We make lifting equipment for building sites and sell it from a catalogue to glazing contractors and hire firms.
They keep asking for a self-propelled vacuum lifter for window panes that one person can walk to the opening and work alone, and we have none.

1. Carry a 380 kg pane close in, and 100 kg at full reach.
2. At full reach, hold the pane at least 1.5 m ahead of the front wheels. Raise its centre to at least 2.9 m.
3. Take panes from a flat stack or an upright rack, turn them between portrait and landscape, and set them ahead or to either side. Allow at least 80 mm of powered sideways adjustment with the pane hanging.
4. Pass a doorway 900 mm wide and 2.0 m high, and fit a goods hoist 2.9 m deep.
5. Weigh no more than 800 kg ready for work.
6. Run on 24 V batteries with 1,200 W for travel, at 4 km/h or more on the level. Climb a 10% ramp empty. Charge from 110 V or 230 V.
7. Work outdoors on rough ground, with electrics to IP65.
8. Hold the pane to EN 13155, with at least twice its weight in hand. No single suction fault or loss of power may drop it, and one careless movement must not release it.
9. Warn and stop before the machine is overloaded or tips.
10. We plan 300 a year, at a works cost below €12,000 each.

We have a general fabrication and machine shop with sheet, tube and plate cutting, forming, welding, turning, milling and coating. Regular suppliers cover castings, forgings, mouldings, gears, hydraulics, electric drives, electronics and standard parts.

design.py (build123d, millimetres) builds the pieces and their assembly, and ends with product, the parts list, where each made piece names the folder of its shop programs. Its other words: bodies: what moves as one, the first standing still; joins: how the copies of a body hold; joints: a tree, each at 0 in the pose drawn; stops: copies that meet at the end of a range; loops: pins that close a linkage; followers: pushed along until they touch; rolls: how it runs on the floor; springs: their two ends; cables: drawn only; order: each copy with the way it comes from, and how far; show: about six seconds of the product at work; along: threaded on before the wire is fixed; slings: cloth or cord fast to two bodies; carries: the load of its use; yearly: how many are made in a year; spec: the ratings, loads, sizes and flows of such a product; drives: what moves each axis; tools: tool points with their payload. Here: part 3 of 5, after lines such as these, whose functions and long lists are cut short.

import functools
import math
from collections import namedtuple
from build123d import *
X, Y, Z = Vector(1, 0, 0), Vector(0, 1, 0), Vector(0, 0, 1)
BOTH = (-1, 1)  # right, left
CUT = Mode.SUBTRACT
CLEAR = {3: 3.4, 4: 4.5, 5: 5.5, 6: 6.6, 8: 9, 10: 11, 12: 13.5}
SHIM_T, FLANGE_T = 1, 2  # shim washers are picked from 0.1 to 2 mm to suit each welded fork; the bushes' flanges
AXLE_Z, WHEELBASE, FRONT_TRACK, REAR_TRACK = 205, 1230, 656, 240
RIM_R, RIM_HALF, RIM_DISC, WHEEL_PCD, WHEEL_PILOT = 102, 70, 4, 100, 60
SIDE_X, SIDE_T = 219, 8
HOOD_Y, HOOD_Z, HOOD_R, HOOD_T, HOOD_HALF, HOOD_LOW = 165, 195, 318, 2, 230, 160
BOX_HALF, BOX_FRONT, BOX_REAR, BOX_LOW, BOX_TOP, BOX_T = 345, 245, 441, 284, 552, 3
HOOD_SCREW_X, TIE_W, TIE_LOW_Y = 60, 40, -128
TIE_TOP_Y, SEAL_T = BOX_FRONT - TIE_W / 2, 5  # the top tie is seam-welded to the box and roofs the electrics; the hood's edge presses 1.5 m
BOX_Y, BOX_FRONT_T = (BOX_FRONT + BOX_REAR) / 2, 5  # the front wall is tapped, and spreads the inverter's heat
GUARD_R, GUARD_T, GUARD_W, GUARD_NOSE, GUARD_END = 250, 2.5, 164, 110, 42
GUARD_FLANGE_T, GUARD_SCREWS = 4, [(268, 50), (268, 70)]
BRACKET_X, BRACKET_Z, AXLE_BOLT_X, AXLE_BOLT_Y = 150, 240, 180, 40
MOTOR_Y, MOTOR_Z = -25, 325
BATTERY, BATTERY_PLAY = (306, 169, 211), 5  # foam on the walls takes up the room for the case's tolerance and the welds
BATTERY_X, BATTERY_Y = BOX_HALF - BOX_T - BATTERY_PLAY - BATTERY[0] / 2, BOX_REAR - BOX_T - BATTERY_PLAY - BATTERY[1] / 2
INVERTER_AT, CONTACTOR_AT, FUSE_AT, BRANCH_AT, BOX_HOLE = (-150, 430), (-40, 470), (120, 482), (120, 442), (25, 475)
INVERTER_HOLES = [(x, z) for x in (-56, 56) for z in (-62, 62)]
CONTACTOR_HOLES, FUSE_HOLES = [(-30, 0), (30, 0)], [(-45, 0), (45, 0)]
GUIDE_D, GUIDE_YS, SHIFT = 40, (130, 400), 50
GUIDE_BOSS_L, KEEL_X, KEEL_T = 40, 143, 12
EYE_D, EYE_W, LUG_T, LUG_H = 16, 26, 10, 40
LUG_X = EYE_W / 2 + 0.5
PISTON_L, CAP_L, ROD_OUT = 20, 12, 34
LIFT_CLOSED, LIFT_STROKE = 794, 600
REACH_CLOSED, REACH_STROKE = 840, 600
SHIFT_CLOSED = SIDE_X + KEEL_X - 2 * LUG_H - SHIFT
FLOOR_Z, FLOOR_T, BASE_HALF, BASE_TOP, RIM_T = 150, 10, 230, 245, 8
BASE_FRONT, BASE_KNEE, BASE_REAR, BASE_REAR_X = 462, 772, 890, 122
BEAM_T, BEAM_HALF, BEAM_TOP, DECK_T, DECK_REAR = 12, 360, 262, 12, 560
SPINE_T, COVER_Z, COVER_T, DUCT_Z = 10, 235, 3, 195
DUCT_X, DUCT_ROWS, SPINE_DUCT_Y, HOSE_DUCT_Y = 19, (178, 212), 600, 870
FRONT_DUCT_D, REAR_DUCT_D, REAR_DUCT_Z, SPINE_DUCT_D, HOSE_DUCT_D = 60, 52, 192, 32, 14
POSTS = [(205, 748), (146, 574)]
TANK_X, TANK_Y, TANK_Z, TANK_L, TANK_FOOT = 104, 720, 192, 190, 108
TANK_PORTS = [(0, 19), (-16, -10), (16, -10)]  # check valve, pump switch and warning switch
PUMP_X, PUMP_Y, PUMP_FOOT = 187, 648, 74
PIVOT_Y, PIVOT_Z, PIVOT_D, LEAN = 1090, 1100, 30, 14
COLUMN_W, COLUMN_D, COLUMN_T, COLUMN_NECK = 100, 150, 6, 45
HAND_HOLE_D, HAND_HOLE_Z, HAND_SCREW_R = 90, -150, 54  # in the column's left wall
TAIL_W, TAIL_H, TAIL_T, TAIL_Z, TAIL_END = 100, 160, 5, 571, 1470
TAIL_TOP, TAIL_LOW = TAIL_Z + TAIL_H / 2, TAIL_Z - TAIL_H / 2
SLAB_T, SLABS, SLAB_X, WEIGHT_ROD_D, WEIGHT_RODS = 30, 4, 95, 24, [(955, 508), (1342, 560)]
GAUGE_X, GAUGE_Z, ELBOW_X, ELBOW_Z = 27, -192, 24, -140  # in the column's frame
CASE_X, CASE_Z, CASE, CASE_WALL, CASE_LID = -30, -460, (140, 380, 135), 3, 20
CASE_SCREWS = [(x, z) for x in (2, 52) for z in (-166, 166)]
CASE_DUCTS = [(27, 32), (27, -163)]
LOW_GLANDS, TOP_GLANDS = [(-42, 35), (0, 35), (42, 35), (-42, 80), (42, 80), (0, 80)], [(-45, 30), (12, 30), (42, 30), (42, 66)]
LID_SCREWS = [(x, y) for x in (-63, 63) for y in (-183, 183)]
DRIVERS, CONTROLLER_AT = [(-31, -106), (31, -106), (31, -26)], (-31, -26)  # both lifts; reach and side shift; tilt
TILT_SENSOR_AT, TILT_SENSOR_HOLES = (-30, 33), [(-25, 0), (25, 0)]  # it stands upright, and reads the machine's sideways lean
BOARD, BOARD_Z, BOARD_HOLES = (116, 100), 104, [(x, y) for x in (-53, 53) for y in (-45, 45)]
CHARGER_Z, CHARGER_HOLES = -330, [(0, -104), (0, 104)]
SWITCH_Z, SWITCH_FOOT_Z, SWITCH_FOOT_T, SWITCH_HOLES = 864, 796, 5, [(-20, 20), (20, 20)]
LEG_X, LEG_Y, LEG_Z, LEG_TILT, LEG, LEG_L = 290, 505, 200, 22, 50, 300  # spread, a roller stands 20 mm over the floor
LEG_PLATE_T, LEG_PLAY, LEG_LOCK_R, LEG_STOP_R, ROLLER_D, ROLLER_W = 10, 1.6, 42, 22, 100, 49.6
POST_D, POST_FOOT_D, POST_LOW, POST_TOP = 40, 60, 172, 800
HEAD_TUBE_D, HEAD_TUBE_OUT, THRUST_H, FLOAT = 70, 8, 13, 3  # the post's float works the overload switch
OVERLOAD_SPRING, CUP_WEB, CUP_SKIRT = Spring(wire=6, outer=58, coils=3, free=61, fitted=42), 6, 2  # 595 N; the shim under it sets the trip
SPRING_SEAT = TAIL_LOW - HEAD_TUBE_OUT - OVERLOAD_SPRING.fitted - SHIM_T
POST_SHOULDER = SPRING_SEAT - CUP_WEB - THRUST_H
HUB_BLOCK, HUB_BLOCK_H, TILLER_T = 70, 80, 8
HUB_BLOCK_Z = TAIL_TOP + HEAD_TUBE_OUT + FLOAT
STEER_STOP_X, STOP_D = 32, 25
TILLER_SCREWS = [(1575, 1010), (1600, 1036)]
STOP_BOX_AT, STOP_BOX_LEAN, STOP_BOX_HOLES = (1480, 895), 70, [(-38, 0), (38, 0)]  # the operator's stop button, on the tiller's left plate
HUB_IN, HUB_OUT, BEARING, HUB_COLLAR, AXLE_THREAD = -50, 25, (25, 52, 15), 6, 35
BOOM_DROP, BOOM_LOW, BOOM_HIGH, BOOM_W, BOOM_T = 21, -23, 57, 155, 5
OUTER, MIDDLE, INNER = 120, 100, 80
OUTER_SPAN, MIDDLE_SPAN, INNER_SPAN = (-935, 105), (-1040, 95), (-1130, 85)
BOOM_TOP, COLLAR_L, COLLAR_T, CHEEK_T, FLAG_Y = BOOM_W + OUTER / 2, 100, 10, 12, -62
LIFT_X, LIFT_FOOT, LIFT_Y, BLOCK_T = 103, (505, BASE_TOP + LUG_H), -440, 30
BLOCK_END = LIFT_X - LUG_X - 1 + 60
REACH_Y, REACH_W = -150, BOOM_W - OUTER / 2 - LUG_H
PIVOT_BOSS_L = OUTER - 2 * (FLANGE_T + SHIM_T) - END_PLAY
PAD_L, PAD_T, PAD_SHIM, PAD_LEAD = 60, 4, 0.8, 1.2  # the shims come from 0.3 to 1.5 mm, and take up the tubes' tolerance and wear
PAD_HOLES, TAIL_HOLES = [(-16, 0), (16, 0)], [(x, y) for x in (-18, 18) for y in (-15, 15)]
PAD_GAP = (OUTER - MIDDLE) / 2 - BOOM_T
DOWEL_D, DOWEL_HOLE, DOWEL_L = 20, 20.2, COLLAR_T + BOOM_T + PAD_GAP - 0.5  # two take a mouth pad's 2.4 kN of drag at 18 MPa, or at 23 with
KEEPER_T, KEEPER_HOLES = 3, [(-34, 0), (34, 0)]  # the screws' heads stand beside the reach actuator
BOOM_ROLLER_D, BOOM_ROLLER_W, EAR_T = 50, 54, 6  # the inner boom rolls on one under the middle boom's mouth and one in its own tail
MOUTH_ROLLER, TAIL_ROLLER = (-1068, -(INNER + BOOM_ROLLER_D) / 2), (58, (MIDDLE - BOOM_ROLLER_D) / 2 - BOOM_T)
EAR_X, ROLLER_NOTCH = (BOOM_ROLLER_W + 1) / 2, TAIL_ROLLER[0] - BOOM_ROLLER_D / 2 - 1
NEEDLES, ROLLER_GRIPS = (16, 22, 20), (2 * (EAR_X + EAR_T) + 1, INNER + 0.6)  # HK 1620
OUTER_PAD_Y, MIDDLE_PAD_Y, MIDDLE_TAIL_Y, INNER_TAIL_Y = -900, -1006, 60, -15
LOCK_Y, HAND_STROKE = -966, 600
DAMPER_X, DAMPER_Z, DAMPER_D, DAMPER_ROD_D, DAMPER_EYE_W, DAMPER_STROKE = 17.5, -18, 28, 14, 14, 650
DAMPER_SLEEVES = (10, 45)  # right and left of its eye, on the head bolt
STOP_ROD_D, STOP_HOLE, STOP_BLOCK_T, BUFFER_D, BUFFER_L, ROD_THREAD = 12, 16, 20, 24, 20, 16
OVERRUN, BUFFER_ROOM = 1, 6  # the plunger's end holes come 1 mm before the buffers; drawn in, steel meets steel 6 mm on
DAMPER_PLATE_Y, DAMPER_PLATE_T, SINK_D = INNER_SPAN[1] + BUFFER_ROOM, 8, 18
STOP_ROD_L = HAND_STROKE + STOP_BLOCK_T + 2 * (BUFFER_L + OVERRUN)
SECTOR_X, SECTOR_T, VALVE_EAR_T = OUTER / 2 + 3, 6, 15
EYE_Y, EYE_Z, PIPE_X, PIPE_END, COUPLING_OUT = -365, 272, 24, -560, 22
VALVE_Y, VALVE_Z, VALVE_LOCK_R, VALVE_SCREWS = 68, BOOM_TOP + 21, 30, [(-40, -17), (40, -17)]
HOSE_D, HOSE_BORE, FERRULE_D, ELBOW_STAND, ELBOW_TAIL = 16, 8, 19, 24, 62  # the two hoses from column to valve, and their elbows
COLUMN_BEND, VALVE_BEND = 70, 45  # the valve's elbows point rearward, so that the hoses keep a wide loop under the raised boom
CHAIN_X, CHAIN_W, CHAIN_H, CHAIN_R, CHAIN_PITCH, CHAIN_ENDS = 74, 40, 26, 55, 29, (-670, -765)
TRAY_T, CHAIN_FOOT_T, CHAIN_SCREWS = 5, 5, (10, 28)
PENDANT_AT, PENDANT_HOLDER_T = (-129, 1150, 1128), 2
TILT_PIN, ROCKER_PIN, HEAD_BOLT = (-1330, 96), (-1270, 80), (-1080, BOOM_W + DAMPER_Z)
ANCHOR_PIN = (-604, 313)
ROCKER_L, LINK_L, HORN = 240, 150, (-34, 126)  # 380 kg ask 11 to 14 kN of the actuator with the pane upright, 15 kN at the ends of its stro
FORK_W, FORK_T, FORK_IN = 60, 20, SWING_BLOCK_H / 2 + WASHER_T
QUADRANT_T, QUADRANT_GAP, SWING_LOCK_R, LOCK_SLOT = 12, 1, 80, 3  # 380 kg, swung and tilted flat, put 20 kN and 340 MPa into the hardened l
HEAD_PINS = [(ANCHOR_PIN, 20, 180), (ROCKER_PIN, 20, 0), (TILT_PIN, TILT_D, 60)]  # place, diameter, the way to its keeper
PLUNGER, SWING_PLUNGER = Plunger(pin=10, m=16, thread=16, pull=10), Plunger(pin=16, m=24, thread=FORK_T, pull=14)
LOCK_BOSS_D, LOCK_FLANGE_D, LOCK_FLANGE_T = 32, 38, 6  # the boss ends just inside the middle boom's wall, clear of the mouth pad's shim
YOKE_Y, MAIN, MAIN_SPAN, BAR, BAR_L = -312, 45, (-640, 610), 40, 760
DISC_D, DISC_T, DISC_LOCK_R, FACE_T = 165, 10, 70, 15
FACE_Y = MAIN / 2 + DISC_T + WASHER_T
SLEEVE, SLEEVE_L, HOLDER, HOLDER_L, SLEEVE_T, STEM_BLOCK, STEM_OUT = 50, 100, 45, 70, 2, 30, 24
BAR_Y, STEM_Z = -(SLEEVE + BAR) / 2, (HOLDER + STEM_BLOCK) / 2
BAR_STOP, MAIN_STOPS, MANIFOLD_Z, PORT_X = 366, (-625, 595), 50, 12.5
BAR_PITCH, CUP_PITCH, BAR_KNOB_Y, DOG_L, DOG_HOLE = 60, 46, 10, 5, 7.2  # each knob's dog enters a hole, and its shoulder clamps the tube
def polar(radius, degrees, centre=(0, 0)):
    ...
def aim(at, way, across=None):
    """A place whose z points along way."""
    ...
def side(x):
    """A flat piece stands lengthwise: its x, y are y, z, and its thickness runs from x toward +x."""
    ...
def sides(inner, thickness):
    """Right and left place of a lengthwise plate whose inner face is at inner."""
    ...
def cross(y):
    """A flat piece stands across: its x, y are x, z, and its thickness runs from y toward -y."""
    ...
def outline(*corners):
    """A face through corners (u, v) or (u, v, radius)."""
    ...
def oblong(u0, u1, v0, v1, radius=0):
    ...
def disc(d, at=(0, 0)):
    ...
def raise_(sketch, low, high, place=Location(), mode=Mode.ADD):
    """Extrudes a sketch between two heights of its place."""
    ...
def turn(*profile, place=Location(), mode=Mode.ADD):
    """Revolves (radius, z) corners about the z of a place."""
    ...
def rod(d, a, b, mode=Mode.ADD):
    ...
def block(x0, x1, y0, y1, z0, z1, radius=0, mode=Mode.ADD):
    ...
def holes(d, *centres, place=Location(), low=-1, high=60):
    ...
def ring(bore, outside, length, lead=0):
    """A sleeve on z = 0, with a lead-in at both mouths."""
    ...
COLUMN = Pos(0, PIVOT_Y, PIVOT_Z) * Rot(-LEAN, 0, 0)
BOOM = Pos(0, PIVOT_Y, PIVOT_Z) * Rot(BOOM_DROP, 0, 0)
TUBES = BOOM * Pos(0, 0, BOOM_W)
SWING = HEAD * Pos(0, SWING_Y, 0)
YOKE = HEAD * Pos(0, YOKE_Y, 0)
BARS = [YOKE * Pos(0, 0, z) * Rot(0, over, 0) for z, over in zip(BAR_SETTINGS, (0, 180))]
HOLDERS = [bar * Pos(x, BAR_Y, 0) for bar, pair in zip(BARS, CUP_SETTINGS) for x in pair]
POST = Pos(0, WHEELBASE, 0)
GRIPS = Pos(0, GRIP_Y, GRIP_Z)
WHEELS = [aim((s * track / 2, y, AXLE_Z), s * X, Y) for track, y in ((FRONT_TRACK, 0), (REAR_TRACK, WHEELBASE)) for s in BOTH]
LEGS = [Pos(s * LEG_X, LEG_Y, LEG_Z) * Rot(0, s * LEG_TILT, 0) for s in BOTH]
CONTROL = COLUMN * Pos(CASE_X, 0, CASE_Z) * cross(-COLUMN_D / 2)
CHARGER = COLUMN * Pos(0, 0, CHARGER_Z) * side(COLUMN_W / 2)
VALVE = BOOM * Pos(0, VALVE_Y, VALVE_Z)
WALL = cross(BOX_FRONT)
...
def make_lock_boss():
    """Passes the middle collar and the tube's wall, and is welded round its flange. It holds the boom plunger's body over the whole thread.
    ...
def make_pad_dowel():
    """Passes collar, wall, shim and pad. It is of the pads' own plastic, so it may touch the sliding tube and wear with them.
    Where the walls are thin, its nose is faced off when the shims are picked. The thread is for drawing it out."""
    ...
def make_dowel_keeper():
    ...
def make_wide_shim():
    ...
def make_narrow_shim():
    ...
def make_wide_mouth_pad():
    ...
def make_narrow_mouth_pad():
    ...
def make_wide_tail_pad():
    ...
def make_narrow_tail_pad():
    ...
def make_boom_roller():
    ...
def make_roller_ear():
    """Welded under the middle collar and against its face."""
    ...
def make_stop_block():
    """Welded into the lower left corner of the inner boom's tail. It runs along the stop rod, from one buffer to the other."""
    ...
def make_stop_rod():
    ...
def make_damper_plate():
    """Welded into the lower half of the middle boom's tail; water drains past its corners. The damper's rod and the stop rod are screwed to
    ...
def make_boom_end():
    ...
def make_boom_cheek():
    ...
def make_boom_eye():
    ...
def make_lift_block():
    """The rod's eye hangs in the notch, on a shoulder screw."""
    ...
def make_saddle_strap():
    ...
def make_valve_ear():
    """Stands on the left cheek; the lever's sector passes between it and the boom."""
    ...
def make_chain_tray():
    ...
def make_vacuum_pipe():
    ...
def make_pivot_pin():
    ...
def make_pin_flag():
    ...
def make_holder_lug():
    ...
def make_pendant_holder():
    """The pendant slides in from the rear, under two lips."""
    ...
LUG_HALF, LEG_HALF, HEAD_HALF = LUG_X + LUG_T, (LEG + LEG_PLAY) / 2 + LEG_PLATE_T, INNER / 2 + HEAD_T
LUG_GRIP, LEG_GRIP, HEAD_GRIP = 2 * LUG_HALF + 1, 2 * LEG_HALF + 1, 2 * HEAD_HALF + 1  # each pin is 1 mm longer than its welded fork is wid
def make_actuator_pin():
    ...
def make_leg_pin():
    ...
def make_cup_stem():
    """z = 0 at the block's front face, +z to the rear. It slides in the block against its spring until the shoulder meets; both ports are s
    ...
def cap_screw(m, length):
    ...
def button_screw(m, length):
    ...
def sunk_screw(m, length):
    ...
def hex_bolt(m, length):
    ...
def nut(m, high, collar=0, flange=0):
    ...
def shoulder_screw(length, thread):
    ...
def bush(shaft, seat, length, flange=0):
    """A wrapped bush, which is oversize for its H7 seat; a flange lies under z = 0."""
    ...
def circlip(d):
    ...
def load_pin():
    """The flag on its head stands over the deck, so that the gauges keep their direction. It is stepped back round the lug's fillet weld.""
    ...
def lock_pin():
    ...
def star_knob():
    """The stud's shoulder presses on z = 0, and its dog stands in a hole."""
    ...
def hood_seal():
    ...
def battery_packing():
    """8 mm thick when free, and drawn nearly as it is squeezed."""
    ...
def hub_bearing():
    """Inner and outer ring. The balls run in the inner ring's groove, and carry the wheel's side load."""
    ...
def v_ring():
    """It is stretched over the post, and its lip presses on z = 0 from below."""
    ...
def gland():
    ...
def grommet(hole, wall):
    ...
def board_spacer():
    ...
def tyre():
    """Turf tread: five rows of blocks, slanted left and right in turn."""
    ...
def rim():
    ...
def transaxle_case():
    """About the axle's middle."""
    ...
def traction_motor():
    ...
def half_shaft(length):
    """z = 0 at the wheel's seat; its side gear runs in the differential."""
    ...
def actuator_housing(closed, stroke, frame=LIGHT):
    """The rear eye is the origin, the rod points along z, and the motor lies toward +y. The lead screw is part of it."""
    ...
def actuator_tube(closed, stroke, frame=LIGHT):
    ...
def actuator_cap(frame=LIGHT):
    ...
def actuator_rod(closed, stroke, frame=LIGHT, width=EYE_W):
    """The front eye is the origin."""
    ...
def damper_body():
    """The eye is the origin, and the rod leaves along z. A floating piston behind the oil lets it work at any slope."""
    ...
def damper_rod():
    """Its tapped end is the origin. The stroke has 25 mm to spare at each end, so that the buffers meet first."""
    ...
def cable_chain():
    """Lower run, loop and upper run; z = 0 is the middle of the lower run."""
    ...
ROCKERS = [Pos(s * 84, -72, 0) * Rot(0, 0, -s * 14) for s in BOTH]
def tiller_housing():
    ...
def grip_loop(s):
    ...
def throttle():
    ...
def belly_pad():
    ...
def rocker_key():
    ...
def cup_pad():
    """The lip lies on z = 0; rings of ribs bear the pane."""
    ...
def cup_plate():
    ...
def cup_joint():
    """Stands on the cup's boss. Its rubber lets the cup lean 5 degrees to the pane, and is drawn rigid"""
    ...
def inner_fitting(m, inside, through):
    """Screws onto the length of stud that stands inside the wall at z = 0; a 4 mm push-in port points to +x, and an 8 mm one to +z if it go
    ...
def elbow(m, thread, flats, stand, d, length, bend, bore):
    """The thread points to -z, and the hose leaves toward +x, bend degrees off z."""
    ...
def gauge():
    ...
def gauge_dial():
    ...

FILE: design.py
def valve_block():
    """Two ways run along y, each through the spool; a quarter turn shuts the tanks and vents the cups."""
    with BuildPart() as valve:
        raise_(oblong(-23, 23, -21, 21, 3), -50, 50, side(0))
        holes(22.1, (0, 0), place=side(0), low=-60)
        block(-5, 5, -4, 24, -4, 22, mode=CUT)
        for s in BOTH:
            rod(8, (s * PIPE_X, -23, 0), (s * PIPE_X, 23, 0), CUT)
            rod(16, (s * PIPE_X, 14, 0), (s * PIPE_X, 23, 0), CUT)
            rod(12, (s * PIPE_X, -23, 0), (s * PIPE_X, -11, 0), CUT)
            rod(5, (s * PIPE_X, 0, 0), (s * PIPE_X, 0, -19), CUT)
            rod(4, (s * PIPE_X, 0, -16), (s * PIPE_X, -23, -16), CUT)
        block(-9, 9, -37, -23, -8, 12, 2)  # position switch
        holes(CLEAR[5], *VALVE_SCREWS, low=-22)
        holes(9.5, *VALVE_SCREWS, low=19)
    return valve.part


def valve_spool():
    """The lock pin rides on the sector while the lever is off suck, and drops into its hole as it comes back."""
    reach = VALVE_LOCK_R + 11
    with BuildPart() as spool:
        rod(22, (-53, 0, 0), (53, 0, 0))
        rod(28, (-54, 0, 0), (-50.2, 0, 0))
        rod(28, (50.2, 0, 0), (SECTOR_X, 0, 0))
        raise_(disc(2 * reach) & outline((-16, 16, 16), (-16, -reach), (reach, -reach), (reach, 16)), SECTOR_X, SECTOR_X + SECTOR_T, side(0))
        holes(PLUNGER.pin + 0.3, (VALVE_LOCK_R, 0), place=side(0), low=SECTOR_X, high=SECTOR_X + SECTOR_T)
        rod(8, (0, 0, 0), (0, 88, 0))
        with Locations((0, 94, 0)):
            Sphere(12)
        for s in BOTH:
            rod(7, (s * PIPE_X, -12, 0), (s * PIPE_X, 12, 0), CUT)
            rod(5, (s * PIPE_X, 0, 0), (s * PIPE_X, 0, 12), CUT)
    return spool.part


def pipe_coupling():
    """The pipe ends at z = 0, the hose enters at the top."""
    with BuildPart() as coupling:
        turn((6, -18), (9.5, -18), (9.5, 4), (8.5, 6), (8.5, COUPLING_OUT), (5, COUPLING_OUT), (5, 4), (4, 4), (4, 0), (6, 0))
    return coupling.part


def manifold():
    """Two galleries, each with an inlet toward +z and an outlet up and down."""
    with BuildPart() as part:
        block(-21, 21, -23, 23, 0, 6)
        block(-21, 21, -11, 11, 6, 40, 2)
        for x in (-PORT_X, PORT_X):
            rod(15, (x, 0, 40), (x, 0, 58))
            rod(15, (x, -26, 28), (x, 26, 28))
            rod(6, (x, -26, 28), (x, 26, 28), CUT)
            rod(5, (x, 0, 28), (x, 0, 58), CUT)
        holes(CLEAR[4], (0, -17), (0, 17), high=7)
    return part.part


@functools.cache
def vacuum_tank():
    half, floor = TANK_L / 2, FLOOR_Z - TANK_Z
    with BuildPart() as tank:
        turn((0, -half), (38, -half, 8), (38, half, 8), (0, half), place=cross(0))
        block(-12, 12, -TANK_FOOT - 8, TANK_FOOT + 8, floor, floor + 5, 4)
        turn((0, 10 - half), (35.5, 10 - half, 6), (35.5, half - 10, 6), (0, half - 10), place=cross(0), mode=CUT)
        holes(CLEAR[6], (0, -TANK_FOOT), (0, TANK_FOOT), low=floor, high=floor + 6)
        holes(10, *TANK_PORTS, place=cross(0), low=0, high=half)
        holes(10, (0, 0), place=cross(0), low=-half, high=0)
    return tank.part


@functools.cache
def port_fitting(d, length, bore):
    """Check valve, switch or filter on an M10 x 1 stud."""
    with BuildPart() as fitting:
        turn((bore / 2, -8), (5, -8), (5, 0), (7, 0), (7, 6), (d / 2, 6), (d / 2, length - 10), (4, length - 10), (4, length), (bore / 2, length))
    return fitting.part


@functools.cache
def vacuum_pump():
    with BuildPart() as pump:
        block(-24, 24, -PUMP_FOOT - 7, PUMP_FOOT + 7, 0, 5, 5)
        block(-27, 27, -62, -8, 5, 58, 6)
        block(-27, 27, -62, -8, 60, 74, 10)
        raise_(disc(46, (0, -35)), 58, 60)
        rod(48, (0, -8, 28), (0, 62, 28))
        rod(8, (-33, -30, 67), (33, -30, 67))  # inlet and outlet
        holes(CLEAR[6], (0, -PUMP_FOOT), (0, PUMP_FOOT), high=6)
    return pump.part


# ---------------------------------------------------------------- bought: electrics


@functools.cache
def battery():
    length, width, high = BATTERY
    with BuildPart() as cell:
        block(-length / 2, length / 2, -width / 2, width / 2, 0, high, 8)
        chamfer(cell.edges().group_by(Axis.Z)[0], 2)
        for s in BOTH:
            raise_(disc(18, (s * 120, -55)), high, high + 16)
    return cell.part


def unit(width, height, depth, screws, m, foot, body=None, studs=()):
    """A boxed unit on a foot plate: screws are its holes, body its housing's width and height, studs its terminals, each in a rubber boot."""
    w, h = body or (width, height)
    with BuildPart() as part:
        block(-width / 2, width / 2, -height / 2, height / 2, 0, foot, 4)
        block(-w / 2, w / 2, -h / 2, h / 2, foot, depth, 4)
        chamfer(part.edges().group_by(Axis.Z)[-1], 2)
        for at in studs:
            turn((0, depth), (8, depth), (8, depth + 5), (5.5, depth + 10), (0, depth + 10), place=Pos(*at))
        holes(CLEAR[m], *screws, high=depth + 1)
    return part.part


def charger():
    with BuildPart() as case:
        add(unit(100, 224, 44, CHARGER_HOLES, 5, 4, (100, 190)))
        raise_(disc(36, (0, 60)), 44, 50)  # the mains inlet's cap
    return case.part


def limit_switch():
    """The post holds its plunger in, until the overload spring lifts the tail on the post."""
    with BuildPart() as switch:
        block(-31, 31, -32, 32, 0, 30, 4)
        block(-12, 12, -50, -32, 3, 27)
        rod(10.1, (0, -50, 15), (0, -38, 15), CUT)
        rod(18, (31, 15, 15), (45, 15, 15))
        block(-26, 26, -27, 10, 30, 31.5, 3)
        holes(CLEAR[5], *SWITCH_HOLES)
    return switch.part


def stop_box():
    with BuildPart() as box:
        add(unit(88, 60, 46, STOP_BOX_HOLES, 5, 5, (62, 60)))
        raise_(disc(28), 46, 57)
    return box.part


STOP_BUTTON_AT = (-30, 70)
LID_ITEMS = [(22, 140), (38, 15), (32, -140)]  # sounder, key switch, charge meter


def control_case():
    """Its back lies on z = 0, and y is up."""
    w, h, d = CASE[0] / 2, CASE[1] / 2, CASE[2] - CASE_LID
    with BuildPart() as case:
        block(-w, w, -h, h, 0, d, 6)
        block(CASE_WALL - w, w - CASE_WALL, CASE_WALL - h, h - CASE_WALL, CASE_WALL, d, 3, CUT)
        holes(CLEAR[6], *CASE_SCREWS)
        holes(32, *CASE_DUCTS)
        holes(16, *LOW_GLANDS, place=cross(-h), low=-5, high=1)
        holes(16, *TOP_GLANDS, place=cross(h), high=5)
        for at in LID_SCREWS:
            raise_(disc(9, at), d - 14, d)
        holes(4, *LID_SCREWS, low=d - 15, high=d)
        holes(22.5, STOP_BUTTON_AT, place=cross(h), high=5)
    return case.part


def control_lid():
    w, h = CASE[0] / 2, CASE[1] / 2
    with BuildPart() as lid:
        block(-w, w, -h, h, 0, CASE_LID, 6)
        chamfer(lid.edges().group_by(Axis.Z)[-1], 2)
        block(CASE_WALL - w, w - CASE_WALL, CASE_WALL - h, h - CASE_WALL, 0, CASE_LID - CASE_WALL, 3, CUT)
        for at in LID_SCREWS:
            raise_(disc(9, at), 0, CASE_LID - CASE_WALL)
        holes(CLEAR[4], *LID_SCREWS)
        holes(7.4, *LID_SCREWS, low=CASE_LID - 5)
        for d, at in zip((22.5, 22.5, 44.5), LID_ITEMS):
            holes(d, at)
    return lid.part


def panel_unit(hole, deep, *front):
    """Its threaded neck passes a panel whose face is z = 0."""
    with BuildPart() as part:
        turn((0, -deep), (hole / 2, -deep), (hole / 2, 0), *front)
    return part.part


def pendant():
    with BuildPart() as handset:
        block(-30, 30, -100, 100, 0, 24, 10)
        fillet(handset.edges().group_by(Axis.Z)[-1], 4)
        block(-24, 24, -90, 90, 23, 24, 4, CUT)
        for x in (-13, 13):
            for y in (-68, -38, -8, 22):
                block(x - 8, x + 8, y - 10, y + 10, 23, 24.5, 3)
        turn((0, 0), (8, 0), (5, 30), (0, 30), place=aim((0, 100, 12), Y))
    return handset.part


def at(place, centres, z=0):
    return [place * Pos(*centre, z) for centre in centres]


def ends(place, half):
    """Two places on an axis, half from its middle, that both look inward."""
    return [place * Pos(0, 0, -half), place * Pos(0, 0, half) * Rot(180, 0, 0)]


OVER = Rot(180, 0, 0)
UPRIGHT = Pos(0, PIVOT_Y, PIVOT_Z)
PIVOT = UPRIGHT * side(0)
LIFT_LUGS = [Pos(s * LIFT_X, *LIFT_FOOT) * Rot(0, 0, 90 + 90 * s) for s in BOTH]
REACH_LUGS = [BOOM * Pos(0, REACH_Y - y, REACH_W) * OVER for y in (0, REACH_CLOSED)]
SHIFT_LUGS = [SHIFTER * Rot(0, 0, 180), SHIFTER * Pos(0, 0, SHIFT_CLOSED + SHIFT) * Rot(0, 180, 0)]
CLEVISES = LIFT_LUGS + REACH_LUGS + SHIFT_LUGS
GUIDES = [Pos(0, y, AXLE_Z) * side(0) for y in GUIDE_YS]
GUIDE_MIDDLE = SIDE_X - SHIFT - GUIDE_BOSS_L / 2
GUARDS = [Pos(0, 0, AXLE_Z) * place for place in sides(SIDE_X + SIDE_T, GUARD_FLANGE_T)]
WEIGHT_ENDS = [aim((s * (SLAB_X + SLABS * SLAB_T), y, z), s * X) for y, z in WEIGHT_RODS for s in BOTH]
GUIDE_ENDS = [aim((s * (SIDE_X + SIDE_T), y, AXLE_Z), s * X) for y in GUIDE_YS for s in BOTH]
FLIPS = [Rot(0, 180, 0), Location()]  # right, left
COVERS = [Pos(0, 0, COVER_Z + COVER_T / 2) * flip * Pos(0, 0, -COVER_T / 2) for flip in FLIPS]
BOOM_LOCK = TUBES * aim((-MIDDLE / 2 - COLLAR_T - LOCK_FLANGE_T, LOCK_Y, 0), -X)

LOCKS = [VALVE * aim((OUTER / 2 + CHEEK_T + VALVE_EAR_T, VALVE_LOCK_R, 0), X), YOKE * aim((DISC_LOCK_R, FACE_Y + FACE_T, 0), Y)]
FORK_TOP = SWING * Pos(0, 0, FORK_IN + FORK_T)
SWING_LOCK = FORK_TOP * Pos(0, -SWING_LOCK_R, 0)
KNOBS = [bar * aim((-MAIN / 2, BAR_KNOB_Y, 0), -X) for bar in BARS] + [holder * aim((0, 0, -BAR / 2), -Z) for holder in HOLDERS]
STEMS = [holder * aim((0, -HOLDER / 2, STEM_Z), Y, X) for holder in HOLDERS]
ROLLERS = [TUBES * Pos(0, *centre) * side(0) for centre in (MOUTH_ROLLER, TAIL_ROLLER)]
ROLLER_PINS = [roller * Pos(0, 0, -grip / 2) for roller, grip in zip(ROLLERS, ROLLER_GRIPS)]
DAMPER = BOOM * aim((-DAMPER_X, *HEAD_BOLT), Y, X)
DAMPER_ROD, STOP_ROD = (TUBES * cross(DAMPER_PLATE_Y) * Pos(s * DAMPER_X, DAMPER_Z) for s in BOTH)
HAND_HOLE = COLUMN * side(COLUMN_W / 2) * Pos(0, HAND_HOLE_Z)
INNER_PORTS = [COLUMN * aim((s * x, COLUMN_D / 2 - COLUMN_T, z), -Y, up * Z) for x, z, up in ((ELBOW_X, ELBOW_Z, -1), (GAUGE_X, GAUGE_Z, 1)) for s in BOTH]
TANK_FITTINGS = [[tank * cross(-TANK_L / 2) * Pos(*port) for tank in TANKS] for port in TANK_PORTS]
STOP_BOX = side(HUB_BLOCK / 2 + TILLER_T) * Pos(*STOP_BOX_AT) * Rot(0, 0, STOP_BOX_LEAN)
CLEVIS_PINS = [clevis * side(-LUG_GRIP / 2) for clevis in CLEVISES]
LEG_PINS = [leg * Pos(0, 0, LEG_GRIP / 2) * OVER for leg in LEGS]
LOAD_PINS = CLEVIS_PINS[:2]
PINS = [BOOM * side(HEAD_GRIP / 2) * Pos(*pin) * Rot(0, 0, heading + 180) * OVER for pin, _, heading in HEAD_PINS]  # their heads lie on the left plate
CHAIN = BOOM * Pos(CHAIN_X, 0, BOOM_TOP + TRAY_T + CHAIN_H / 2)
CHAIN_TOP = BOOM_TOP + TRAY_T + 2 * CHAIN_R
MANIFOLD = YOKE * Pos(0, 0, MANIFOLD_Z) * side(MAIN / 2)
SWITCH = aim((0, WHEELBASE - 15, SWITCH_Z), Y, -X)
SWITCH_FEET = [COLUMN * aim((x, COLUMN_D / 2 + SWITCH_FOOT_T, z), Y) for x, z in switch_foot_screws()]
PLATE = CONTROL * Pos(0, 0, CASE_WALL)
RELAY_BOARD = PLATE * Pos(0, BOARD_Z, 14)
LID = CONTROL * Pos(0, 0, CASE[2] - CASE_LID)
STOP_BUTTON = CONTROL * aim((STOP_BUTTON_AT[0], CASE[1] / 2, STOP_BUTTON_AT[1]), Y)
GLANDS = [CONTROL * aim((x, s * CASE[1] / 2, z), s * Y) for s, row in zip(BOTH, (LOW_GLANDS, TOP_GLANDS)) for x, z in row]
GAUGES = [COLUMN * aim((s * GAUGE_X, COLUMN_D / 2, GAUGE_Z), Y, -X) for s in BOTH]
BATTERIES = [Pos(s * BATTERY_X, BATTERY_Y, BOX_LOW + BOX_T) for s in BOTH]
PACKINGS = [place * Pos(0, 0, 100) * wall for s, place in zip(BOTH, BATTERIES)
            for wall in (cross(BATTERY[1] / 2 + BATTERY_PLAY), aim((s * (BATTERY[0] / 2 + BATTERY_PLAY), 0, 0), -s * X, Y))]
CLAMP_Z = BOX_LOW + BOX_T + BATTERY[2]
MOTOR = Pos(0, MOTOR_Y, MOTOR_Z) * side(-25)
PENDANT = Pos(*PENDANT_AT) * Pos(0, -4, PENDANT_HOLDER_T)
ANCHOR, ROCKER_AXIS, TILT_AXIS = (BOOM * Pos(0, *pin) * side(0) for pin in (ANCHOR_PIN, ROCKER_PIN, TILT_PIN))
ROD_AXIS, HORN_AXIS = LINK * side(0), LINK * Pos(0, 0, LINK_L) * side(0)


def pad_places(size, middle, faces=PAD_SIDES):
    return [TUBES * face * Pos(0, middle, size / 2) for face in faces]


def lifted(places, z, turned=Location()):
    return [place * Pos(0, 0, z) * turned for place in places]


def pad_screws(pads, pattern, z):
    return [screw for pad in pads for screw in at(pad, pattern, z)]


WIDE_MOUTHS, WIDE_TAILS = pad_places(MIDDLE, OUTER_PAD_Y), pad_places(MIDDLE, MIDDLE_TAIL_Y)
NARROW_MOUTHS, NARROW_TAILS = pad_places(INNER, MIDDLE_PAD_Y, MOUTH_SIDES), pad_places(INNER, INNER_TAIL_Y, TAIL_SIDES)
MOUTHS, COLLAR_FACE = WIDE_MOUTHS + NARROW_MOUTHS, PAD_GAP + BOOM_T + COLLAR_T


if __name__ == "__main__":
    wheel_tyre, wheel_rim, pad, cup, knob, lug, cap = tyre(), rim(), cup_pad(), cup_plate(), star_knob(), make_actuator_lug(), actuator_cap()
    lift_parts = [part(LIFT_CLOSED, LIFT_STROKE) for part in (actuator_housing, actuator_tube, actuator_rod)]
    column_elbow = elbow(16, 16, 19, ELBOW_STAND, FERRULE_D, ELBOW_TAIL, COLUMN_BEND, HOSE_BORE)
    valve_elbow = elbow(16, 8, 19, ELBOW_STAND, FERRULE_D, ELBOW_TAIL, VALVE_BEND, HOSE_BORE)
    stem_elbow = elbow(10, 8, 13, 16, 13, 30, 80, 6)
    lock_nut_16, lock_nut_20, big_washer, swivel = nut(16, 16, 4.3, 34.5), nut(20, 20, 4.8, 42.8), ring(13.5, 44, 4), cup_joint()
    driver = unit(56, 76, 44, [(0, -32), (0, 32)], 3, 4.6, (56, 52))
    slab, hub, leg_plate, stem = make_counterweight(), make_rear_hub(), make_leg_plate(), make_cup_stem()
    inner_ring, outer_ring = hub_bearing()
    assembly = Compound(children=[
        *[place * make_side_plate() for place in sides(SIDE_X, SIDE_T)],  # Side plate
        *[Pos(0, y, z) * make_hood_tie() for y, z in ((TIE_LOW_Y, HOOD_LOW), (TIE_TOP_Y, HOOD_Z + HOOD_R - SIDE_T))],  # Hood tie
        *[Pos(0, 0, BRACKET_Z) * Rot(0, 0, a) * make_axle_bracket() for a in (180, 0)],  # Axle bracket
        Pos(0, BOX_Y, BOX_LOW) * make_box_tray(),  # Box tray-1
        cross(BOX_FRONT + BOX_FRONT_T) * make_box_front(),  # Box front-1
        cross(BOX_REAR) * make_box_rear(),  # Box rear-1
        Pos(0, BOX_Y, BOX_TOP) * make_box_lid(),  # Box lid-1
        Pos(0, BATTERY_Y, BOX_LOW + BOX_T) * make_battery_stop(),  # Battery stop-1
        *[place * battery() for place in BATTERIES],  # Battery
        *[place * battery_packing() for place in PACKINGS],  # Battery packing
        Pos(0, BATTERY_Y, CLAMP_Z) * make_battery_clamp(),  # Battery clamp-1
        Pos(0, BATTERY_Y, BOX_LOW + BOX_T + 240) * Cylinder(4, 240, align=(Align.CENTER, Align.CENTER, Align.MAX)),  # Clamp rod-1
        Pos(0, BATTERY_Y, CLAMP_Z + 8) * nut(8, 6.8, 2.4),  # Clamp nut-1
        Location() * make_hood(),  # Hood-1
        Pos(0, BOX_FRONT, HOOD_Z + HOOD_R) * hood_seal(),  # Hood seal-1
        *[Pos(s * HOOD_SCREW_X, TIE_TOP_Y, HOOD_Z + HOOD_R + HOOD_T) * button_screw(6, 10) for s in BOTH],  # Hood screw with thread lock
        *[Pos(s * HOOD_SCREW_X, TIE_LOW_Y, HOOD_LOW - HOOD_T) * OVER * button_screw(6, 10) for s in BOTH],  # Hood screw with thread lock
        *[Pos(s * (SIDE_X + SIDE_T + GUARD_FLANGE_T + GUARD_W / 2), 0, AXLE_Z) * make_mudguard() for s in BOTH],  # Mudguard
        *[place * make_mudguard_flange() for place in GUARDS],  # Mudguard flange
        *[Pos(0, *polar(r, a, (0, AXLE_Z))) * aim((s * (SIDE_X + SIDE_T + GUARD_FLANGE_T), 0, 0), s * X) * hex_bolt(8, 12) for s in BOTH for r, a in GUARD_SCREWS],  # Mudguard bolt with thread lock
        WALL * Pos(*INVERTER_AT) * unit(128, 140, 55, INVERTER_HOLES, 5, 5, (96, 140), [(x, 45) for x in (-36, -18, 0, 18, 36)]),  # Traction inverter-1
        WALL * Pos(*CONTACTOR_AT) * unit(72, 50, 60, CONTACTOR_HOLES, 5, 5, (46, 50), [(-12, 0), (12, 0)]),  # Main contactor-1
        WALL * Pos(*FUSE_AT) * unit(104, 36, 28, FUSE_HOLES, 5, 5, (76, 36), [(-25, 0), (25, 0)]),  # Main fuse-1
        WALL * Pos(*BRANCH_AT) * unit(104, 36, 28, FUSE_HOLES, 5, 5, (76, 36)),  # Branch fuses-1
        *[place * cap_screw(5, 10) for place in at(WALL, wall_screws(), 5)],  # Wall screw
        cross(BOX_FRONT + BOX_FRONT_T) * Pos(*BOX_HOLE) * grommet(40, BOX_FRONT_T),  # Grommet-1
        Pos(0, 0, AXLE_Z) * transaxle_case(),  # Transaxle case-1
        MOTOR * traction_motor(),  # Traction motor-1
        MOTOR * Pos(0, 0, 130) * ring(20, 104, 38),  # Traction brake-1
        WHEELS[0] * half_shaft(FRONT_TRACK / 2 - 94.7),  # Right half shaft-1
        WHEELS[1] * half_shaft(FRONT_TRACK / 2 + 35.3),  # Left half shaft-1
        *[Pos(s * AXLE_BOLT_X, e * AXLE_BOLT_Y, BRACKET_Z - 18) * OVER * hex_bolt(10, 30) for s in BOTH for e in BOTH],  # Axle bolt
        *[place * wheel_tyre for place in WHEELS],  # Tyre
        *[place * wheel_rim for place in WHEELS],  # Rim
        *[bolt * hex_bolt(12, 16) for place in WHEELS for bolt in at(place, wheel_holes(), RIM_DISC)],  # Wheel bolt with thread lock
        *[place * make_guide_bar() for place in GUIDES],  # Guide bar
        *[place * big_washer for place in GUIDE_ENDS + WEIGHT_ENDS],  # End washer
        *[place * Pos(0, 0, 4) * hex_bolt(12, 25) for place in GUIDE_ENDS + WEIGHT_ENDS],  # End bolt with thread lock
        *[clevis * place * lug for clevis in CLEVISES for place in sides(LUG_X, LUG_T)],  # Actuator lug
        *[place * load_pin() for place in LOAD_PINS],  # Load pin
        *[place * make_actuator_pin() for place in CLEVIS_PINS[2:]],  # Actuator pin
        *[place * circlip(EYE_D) for place in lifted(CLEVIS_PINS, LUG_GRIP + 0.05) + lifted(LEG_PINS, LEG_GRIP + 0.05)],  # Pin circlip
        SHIFTER * actuator_housing(SHIFT_CLOSED, 2 * SHIFT),  # Shift actuator motor-1
        SHIFTER * actuator_tube(SHIFT_CLOSED, 2 * SHIFT),  # Shift actuator tube-1
        SHIFTER * Pos(0, 0, SHIFT_CLOSED - ROD_OUT - CAP_L) * cap,  # Shift actuator cap-1
        SHIFTER * Pos(0, 0, SHIFT_CLOSED + SHIFT) * actuator_rod(SHIFT_CLOSED, 2 * SHIFT),  # Shift actuator rod-1

        Pos(0, 0, FLOOR_Z - FLOOR_T) * make_floor_plate(),  # Floor plate-1
        cross(BASE_FRONT) * make_front_beam(),  # Front beam-1
        cross(DECK_REAR) * make_rear_beam(),  # Rear beam-1
        Pos(0, 0, BASE_TOP - DECK_T) * make_lift_deck(),  # Lift deck-1
        *[Pos(0, 0, (FLOOR_Z + BASE_TOP) / 2) * flip * make_base_rim() for flip in FLIPS],  # Base rim
        *[place * make_spine() for place in sides(COLUMN_W / 2, SPINE_T)],  # Spine
        *[Pos(s * x, y, FLOOR_Z) * make_cover_post() for s in BOTH for x, y in POSTS],  # Cover post
        *[place * make_base_cover() for place in COVERS],  # Base cover
        *[Pos(s * x, y, COVER_Z + COVER_T) * button_screw(6, 12) for s in BOTH for x, y in POSTS],  # Cover screw with thread lock
        side(-KEEL_X - KEEL_T) * make_right_keel(),  # Right keel-1
        side(KEEL_X) * make_left_keel(),  # Left keel-1
        Pos(0, 0, FLOOR_Z + 10) * make_keel_tie(),  # Keel tie-1
        *[guide * Pos(0, 0, s * GUIDE_MIDDLE - GUIDE_BOSS_L / 2) * make_guide_boss() for s in BOTH for guide in GUIDES],  # Guide boss
        *[guide * Pos(0, 0, s * GUIDE_MIDDLE - GUIDE_BOSS_L / 2) * bush(GUIDE_D, GUIDE_D + 4, 40) for s in BOTH for guide in GUIDES],  # Guide bush
        COLUMN * make_column(),  # Column-1
        HAND_HOLE * make_column_cover(),  # Column cover-1
        *[place * button_screw(5, 10) for place in at(HAND_HOLE, hand_screws(), COVER_T)],  # Column cover screw with thread lock
        *[COLUMN * cross(COLUMN_T - COLUMN_D / 2) * Pos(s * DUCT_X, duct_height(z)) * grommet(25, COLUMN_T) for s in BOTH for z in DUCT_ROWS],  # Duct grommet
        *[place * grommet(32, COLUMN_T + CASE_WALL + 4) for place in at(CONTROL, CASE_DUCTS, -COLUMN_T)],  # Case grommet
        cross(BASE_FRONT) * Pos(0, DUCT_Z) * grommet(FRONT_DUCT_D, BEAM_T),  # Front beam grommet-1
        cross(DECK_REAR) * Pos(0, REAR_DUCT_Z) * grommet(REAR_DUCT_D, SPINE_T),  # Rear beam grommet-1
        *[place * Pos(SPINE_DUCT_Y, DUCT_Z) * grommet(SPINE_DUCT_D, SPINE_T) for place in sides(COLUMN_W / 2, SPINE_T)],  # Spine grommet
        *[place * Pos(HOSE_DUCT_Y, TANK_Z) * grommet(HOSE_DUCT_D, COLUMN_T + SPINE_T) for place in sides(COLUMN_W / 2 - COLUMN_T, COLUMN_T + SPINE_T)],  # Hose grommet
        *[COLUMN * place * make_column_cheek() for place in sides(COLUMN_W / 2 - COLUMN_T, COLUMN_T)],  # Column cheek
        COLUMN * side(0) * make_column_cap(),  # Column cap-1
        PIVOT * Pos(0, 0, -PIVOT_BOSS_L / 2) * make_pivot_boss(),  # Pivot boss-1
        *[place * bush(PIVOT_D, PIVOT_D + 4, 28, 42) for place in ends(PIVOT, PIVOT_BOSS_L / 2)],  # Pivot bush
        *[place * ring(PIVOT_D + 0.15, 42, SHIM_T) for place in ends(PIVOT, PIVOT_BOSS_L / 2 + FLANGE_T + SHIM_T)],  # Pivot shim
        POST * Pos(0, 0, TAIL_Z) * make_tail(),  # Tail-1
        Pos(0, 0, TAIL_Z) * cross(TAIL_END + 10) * make_tail_plate(),  # Tail plate-1
        POST * Pos(0, 0, TAIL_LOW - HEAD_TUBE_OUT) * make_head_tube(),  # Head tube-1
        *[place * bush(POST_D, POST_D + 4, 40) for place in ends(POST * Pos(0, 0, TAIL_Z), TAIL_H / 2 + HEAD_TUBE_OUT)],  # Post bush
        POST * make_thrust_cup(),  # Thrust cup-1
        POST * Pos(0, 0, SPRING_SEAT) * ring(45, 55, SHIM_T),  # Spring shim-1
        POST * Pos(0, 0, SPRING_SEAT + SHIM_T) * make_overload_spring(),  # Overload spring-1
        *[POST * Pos(s * STEER_STOP_X, -HUB_BLOCK / 2 - TILLER_T - STOP_D / 2, TAIL_TOP) * make_steering_stop() for s in BOTH],  # Steering stop
        *[Pos(0, y, z) * side(0) * make_weight_rod() for y, z in WEIGHT_RODS],  # Weight rod
        *[aim((s * TAIL_W / 2, y, z), s * X) * make_weight_spacer() for y, z in WEIGHT_RODS for s in BOTH],  # Weight spacer
        *[place * slab for k in range(SLABS) for place in sides(SLAB_X + k * SLAB_T, SLAB_T)],  # Counterweight
        Location() * make_switch_bracket(),  # Switch bracket-1
        *[place * ring(6.4, 12, 1.6) for place in SWITCH_FEET],  # Bracket washer
        *[place * Pos(0, 0, 1.6) * cap_screw(6, 14) for place in SWITCH_FEET],  # Bracket screw with thread lock
        SWITCH * limit_switch(),  # Overload switch-1
        POST * Pos(0, 0, POST_TOP) * Cylinder(5, 24, align=(Align.CENTER, Align.CENTER, Align.MIN)),  # Switch plunger-1
        *[place * cap_screw(5, 35) for place in at(SWITCH, SWITCH_HOLES, 30)],  # Switch screw
        *[place * gauge() for place in GAUGES],  # Vacuum gauge
        *[place * gauge_dial() for place in GAUGES],  # Gauge dial
        *[place * column_elbow for place in COLUMN_HOSES],  # Bulkhead elbow
        *[place * inner_fitting(16, 10, True) for place in INNER_PORTS[:2]],  # Gauge tee
        *[place * inner_fitting(10, 8, False) for place in INNER_PORTS[2:]],  # Gauge coupling
        *[place * valve_elbow for place in VALVE_HOSES],  # Hose elbow
        *[place * vacuum_tank() for place in TANKS],  # Vacuum tank
        *[place * port_fitting(16, 26, 4) for place in TANK_FITTINGS[0]],  # Check valve
        *[place * port_fitting(24, 36, 2) for place in TANK_FITTINGS[1]],  # Vacuum switch
        *[place * port_fitting(24, 36, 2) for place in TANK_FITTINGS[2]],  # Warning switch
        *[place * aim((0, TANK_L / 2, 0), Y) * port_fitting(30, 28, 5) for place in TANKS],  # Vacuum filter
        *[place * vacuum_pump() for place in PUMPS],  # Vacuum pump
        *[Pos(s * x, y + e * reach, FLOOR_Z + 5) * cap_screw(6, 14) for x, y, reach in ((TANK_X, TANK_Y, TANK_FOOT), (PUMP_X, PUMP_Y, PUMP_FOOT)) for s in BOTH for e in BOTH],  # Foot screw with thread lock
        CONTROL * control_case(),  # Control case-1
        PLATE * make_mounting_plate(),  # Mounting plate-1
        *[place * cap_screw(6, 14) for place in at(PLATE, CASE_SCREWS, 4)],  # Case screw
        *[place * driver for place in at(PLATE, DRIVERS, 4)],  # Actuator driver
        PLATE * Pos(*CONTROLLER_AT, 4) * driver,  # Safety controller-1
        PLATE * Pos(*TILT_SENSOR_AT, 4) * unit(60, 30, 20, TILT_SENSOR_HOLES, 3, 4.6, (42, 30)),  # Tilt sensor-1
        *[place * cap_screw(3, 8) for place in at(PLATE, driver_screws(), 8.6)],  # Driver screw
        *[place * board_spacer() for place in at(RELAY_BOARD, BOARD_HOLES, -10)],  # Board spacer
        RELAY_BOARD * make_relay_board(),  # Relay board-1
        *[place * cap_screw(3, 6) for place in at(RELAY_BOARD, BOARD_HOLES, 1.6)],  # Board screw with thread lock
        LID * control_lid(),  # Control lid-1
        *[place * cap_screw(4, 25) for place in at(LID, LID_SCREWS, CASE_LID - 5)],  # Lid screw
        LID * Pos(*LID_ITEMS[0], CASE_LID) * panel_unit(22, 28, (16, 0), (16, 12), (12, 16), (3, 16), (3, 10), (0, 10)),  # Sounder-1
        LID * Pos(*LID_ITEMS[1], CASE_LID) * panel_unit(22, 40, (15, 0), (15, 6), (12, 6), (12, 22), (10, 24), (0, 24)),  # Main switch-1
        LID * Pos(*LID_ITEMS[2], CASE_LID) * panel_unit(44, 40, (26, 0), (26, 4), (24, 6), (20, 6), (20, 3), (0, 3)),  # Charge meter-1
        STOP_BUTTON * panel_unit(22, 36, (24, 0), (24, 2), (14, 3), (14, 14), (0, 14)),  # Stop button base-1
        STOP_BUTTON * Pos(0, 0, 14) * ring(2, 32, 14),  # Emergency stop button-1
        *[place * OVER * ring(22, 29, 6) for place in at(LID, LID_ITEMS[:2], CASE_LID - CASE_WALL) + [STOP_BUTTON * Pos(0, 0, -CASE_WALL)]],  # Panel nut
        LID * Pos(*LID_ITEMS[2], CASE_LID - CASE_WALL) * OVER * ring(44, 52, 6),  # Meter nut-1
        *[place * gland() for place in GLANDS],  # Cable gland
        CHARGER * charger(),  # Charger-1
        *[place * cap_screw(5, 10) for place in at(CHARGER, CHARGER_HOLES, 4)],  # Charger screw with nylon patch

        *[leg * flip * Pos(0, 0, z) * leg_plate for leg, flip in zip(LEGS, FLIPS) for z in (-LEG_HALF, LEG_HALF - LEG_PLATE_T)],  # Leg plate
        *[place * make_support_leg() for place in LEGS],  # Support leg
        *[place * cross(LEG_L + 12) * make_leg_end() for place in LEGS],  # Leg end
        *[place * aim((0, LEG_L + 12.2, 0), Y) * make_roller() for place in LEGS],  # Roller
        *[place * aim((0, LEG_L + 62, 0), Y) * shoulder_screw(50, 18) for place in LEGS],  # Roller screw
        *[place * make_leg_pin() for place in LEG_PINS],  # Leg pin
        *[place * Pos(0, LEG_STOP_R, -35) * ring(6, 10, 70) for place in LEGS],  # Leg stop pin
        *[place * Pos(0, LEG_LOCK_R, LEG_HALF) * lock_pin() for place in LEGS],  # Leg lock pin

        POST * make_steering_post(),  # Steering post-1
        POST * Pos(0, 0, AXLE_Z) * side(0) * make_rear_axle(),  # Rear axle-1
        POST * Pos(0, 0, POST_SHOULDER) * ring(POST_D, 60, THRUST_H / 2),  # Thrust bearing lower ring-1
        POST * Pos(0, 0, POST_SHOULDER + THRUST_H / 2) * ring(POST_D + 2, 60, THRUST_H / 2),  # Thrust bearing upper ring-1
        POST * Pos(0, 0, POST_SHOULDER - CUP_SKIRT) * v_ring(),  # Post seal-1
        *[place * hub for place in WHEELS[2:]],  # Rear hub
        *[place * Pos(0, 0, z) * inner_ring for place in WHEELS[2:] for z in (HUB_IN, HUB_OUT - BEARING[2])],  # Hub bearing inner ring
        *[place * Pos(0, 0, z) * outer_ring for place in WHEELS[2:] for z in (HUB_IN, HUB_OUT - BEARING[2])],  # Hub bearing outer ring
        *[place * Pos(0, 0, HUB_IN + BEARING[2]) * make_hub_spacer() for place in WHEELS[2:]],  # Hub spacer
        *[place * make_hub_collar() for place in lifted(WHEELS[2:], HUB_OUT)],  # Hub collar
        *[place * lock_nut_20 for place in lifted(WHEELS[2:], HUB_OUT + HUB_COLLAR)],  # Hub nut
        POST * Pos(0, 0, HUB_BLOCK_Z) * make_tiller_hub(),  # Tiller hub-1
        *[place * make_tiller_plate() for place in sides(HUB_BLOCK / 2, TILLER_T)],  # Tiller plate
        Pos(0, 1441, 880) * Rot(70, 0, 0) * make_tiller_tie(),  # Tiller tie-1
        POST * aim((-HUB_BLOCK / 2 - TILLER_T, 0, HUB_BLOCK_Z + HUB_BLOCK_H / 2), -X, Y) * hex_bolt(12, 110),  # Tiller bolt-1
        POST * aim((HUB_BLOCK / 2 + TILLER_T, 0, HUB_BLOCK_Z + HUB_BLOCK_H / 2), X, Y) * nut(12, 10.8, 3.6),  # Tiller nut-1
        GRIPS * tiller_housing(),  # Tiller head-1
        GRIPS * grip_loop(-1),  # Right grip-1
        GRIPS * grip_loop(1),  # Left grip-1
        GRIPS * throttle(),  # Throttle-1
        GRIPS * belly_pad(),  # Belly pad-1

        *[GRIPS * place * rocker_key() for place in ROCKERS],  # Rocker key
        *[aim((s * (HUB_BLOCK / 2 + TILLER_T), y, z), s * X) * button_screw(8, 20) for s in BOTH for y, z in TILLER_SCREWS],  # Tiller screw
        STOP_BOX * stop_box(),  # Tiller stop box-1
        STOP_BOX * Pos(0, 0, 57) * ring(2, 40, 14),  # Tiller stop button-1
        *[place * cap_screw(5, 12) for place in at(STOP_BOX, STOP_BOX_HOLES, 5)],  # Stop box screw

        TUBES * make_outer_boom(),  # Outer boom-1
        TUBES * make_outer_collar(),  # Outer collar-1
        TUBES * cross(OUTER_SPAN[1] + 6) * make_boom_end(),  # Boom end-1
        *[BOOM * place * make_boom_cheek() for place in sides(OUTER / 2, CHEEK_T)],  # Boom cheek
        BOOM * cross(EYE_Y + 6) * make_boom_eye(),  # Boom eye-1
        *[BOOM * Pos(0, LIFT_Y, 0) * Rot(0, 0, a) * cross(0) * make_lift_block() for a in (180, 0)],  # Lift block
        *[BOOM * aim((s * BLOCK_END, LIFT_Y, BOOM_W), s * X) * shoulder_screw(60, 18) for s in BOTH],  # Lift screw
        BOOM * Pos(0, LIFT_Y, BOOM_TOP) * make_saddle_strap(),  # Saddle strap-1
        BOOM * side(OUTER / 2 + CHEEK_T) * make_valve_ear(),  # Valve ear-1
        BOOM * Pos(0, 0, BOOM_TOP) * make_chain_tray(),  # Chain tray-1
        PIVOT * make_pivot_pin(),  # Pivot pin-1
        BOOM * side(-OUTER / 2 - CHEEK_T - 6) * make_pin_flag(),  # Pin flag-1
        BOOM * aim((-OUTER / 2 - CHEEK_T - 6, FLAG_Y, 0), -X) * hex_bolt(10, 16),  # Keeper bolt with thread lock-1
        UPRIGHT * aim((-OUTER / 2 - CHEEK_T - 38, 0, 0), -X) * hex_bolt(10, 20),  # Holder bolt with thread lock-1
        UPRIGHT * side(-OUTER / 2 - CHEEK_T - 38) * make_holder_lug(),  # Holder lug-1
        Pos(*PENDANT_AT) * make_pendant_holder(),  # Pendant holder-1
        PENDANT * pendant(),  # Pendant-1
        VALVE * valve_block(),  # Vacuum valve-1
        VALVE * valve_spool(),  # Valve lever-1
        *[place * cap_screw(5, 45) for place in at(VALVE, VALVE_SCREWS, 19)],  # Valve screw
        *[VALVE * aim((s * PIPE_X, -11, 0), -Y) * make_vacuum_pipe() for s in BOTH],  # Vacuum pipe
        *[BOOM * aim((s * PIPE_X, PIPE_END, VALVE_Z), -Y) * pipe_coupling() for s in BOTH],  # Pipe coupling
        CHAIN * cable_chain(),  # Cable chain-1
        *[BOOM * Pos(CHAIN_X, end + y, z + CHAIN_FOOT_T) * cap_screw(5, 10) for end, z in zip(CHAIN_ENDS, (BOOM_TOP + TRAY_T, CHAIN_TOP)) for y in CHAIN_SCREWS],  # Chain screw
        *[place * lift_parts[0] for place in LIFTS],  # Lift actuator motor
        *[place * lift_parts[1] for place in LIFTS],  # Lift actuator tube
        *[place * Pos(0, 0, LIFT_CLOSED - ROD_OUT - CAP_L) * cap for place in LIFTS],  # Lift actuator cap
        *[place * Pos(0, 0, LIFT_LENGTH) * lift_parts[2] for place in LIFTS],  # Lift actuator rod
        REACH * actuator_housing(REACH_CLOSED, REACH_STROKE),  # Reach actuator motor-1
        REACH * actuator_tube(REACH_CLOSED, REACH_STROKE),  # Reach actuator tube-1
        REACH * Pos(0, 0, REACH_CLOSED - ROD_OUT - CAP_L) * cap,  # Reach actuator cap-1
        REACH * Pos(0, 0, REACH_CLOSED) * actuator_rod(REACH_CLOSED, REACH_STROKE),  # Reach actuator rod-1
        TUBES * make_middle_boom(),  # Middle boom-1
        TUBES * make_middle_collar(),  # Middle collar-1
        BOOM_LOCK * make_lock_boss(),  # Lock boss-1
        TUBES * make_inner_boom(),  # Inner boom-1
        TUBES * cross(DAMPER_PLATE_Y - BUFFER_L - OVERRUN) * make_stop_block(),  # Stop block-1
        TUBES * cross(DAMPER_PLATE_Y + DAMPER_PLATE_T) * make_damper_plate(),  # Damper plate-1
        STOP_ROD * make_stop_rod(),  # Stop rod-1
        *[STOP_ROD * Pos(0, 0, z) * ring(STOP_ROD_D - 0.2, BUFFER_D, BUFFER_L) for z in (0, STOP_ROD_L - BUFFER_L)],  # Boom buffer
        STOP_ROD * Pos(0, 0, STOP_ROD_L) * ring(8.4, 23, 4),  # Buffer washer-1
        STOP_ROD * Pos(0, 0, STOP_ROD_L + 4) * hex_bolt(8, 16),  # Buffer bolt with thread lock-1
        DAMPER * damper_body(),  # Boom damper-1
        DAMPER_ROD * damper_rod(),  # Boom damper rod-1
        DAMPER * side(-DAMPER_EYE_W / 2 - DAMPER_SLEEVES[0]) * ring(13, 20, DAMPER_SLEEVES[0]),  # Short damper sleeve-1
        DAMPER * side(DAMPER_EYE_W / 2) * ring(13, 20, DAMPER_SLEEVES[1]),  # Long damper sleeve-1
        *[place * make_wide_shim() for place in lifted(WIDE_MOUTHS, PAD_GAP - PAD_SHIM) + WIDE_TAILS],  # Wide shim
        *[place * make_narrow_shim() for place in lifted(NARROW_MOUTHS, PAD_GAP - PAD_SHIM) + NARROW_TAILS],  # Narrow shim
        *[place * make_wide_mouth_pad() for place in lifted(WIDE_MOUTHS, PAD_GAP - PAD_SHIM, OVER)],  # Wide mouth pad
        *[place * make_narrow_mouth_pad() for place in lifted(NARROW_MOUTHS, PAD_GAP - PAD_SHIM, OVER)],  # Narrow mouth pad
        *[place * make_wide_tail_pad() for place in lifted(WIDE_TAILS, PAD_SHIM)],  # Wide tail pad
        *[place * make_narrow_tail_pad() for place in lifted(NARROW_TAILS, PAD_SHIM)],  # Narrow tail pad
        *[place * make_pad_dowel() for place in pad_screws(MOUTHS, PAD_HOLES, COLLAR_FACE - DOWEL_L)],  # Pad dowel
        *[place * make_dowel_keeper() for place in lifted(MOUTHS, COLLAR_FACE)],  # Dowel keeper
        *[place * button_screw(8, 12) for place in pad_screws(MOUTHS, KEEPER_HOLES, COLLAR_FACE + KEEPER_T)],  # Mouth pad screw with thread lock
        *[place * sunk_screw(4, 8) for place in pad_screws(WIDE_TAILS + NARROW_TAILS, TAIL_HOLES, PAD_SHIM + PAD_T - 1)],  # Tail pad screw with thread lock
        *[TUBES * place * make_roller_ear() for place in sides(EAR_X, EAR_T)],  # Roller ear
        *[place * make_boom_roller() for place in lifted(ROLLERS, -BOOM_ROLLER_W / 2)],  # Boom roller
        *[place * ring(NEEDLES[0] + 0.02, *NEEDLES[1:]) for roller in ROLLERS for place in ends(roller, BOOM_ROLLER_W / 2 - 1)],  # Needle bearing
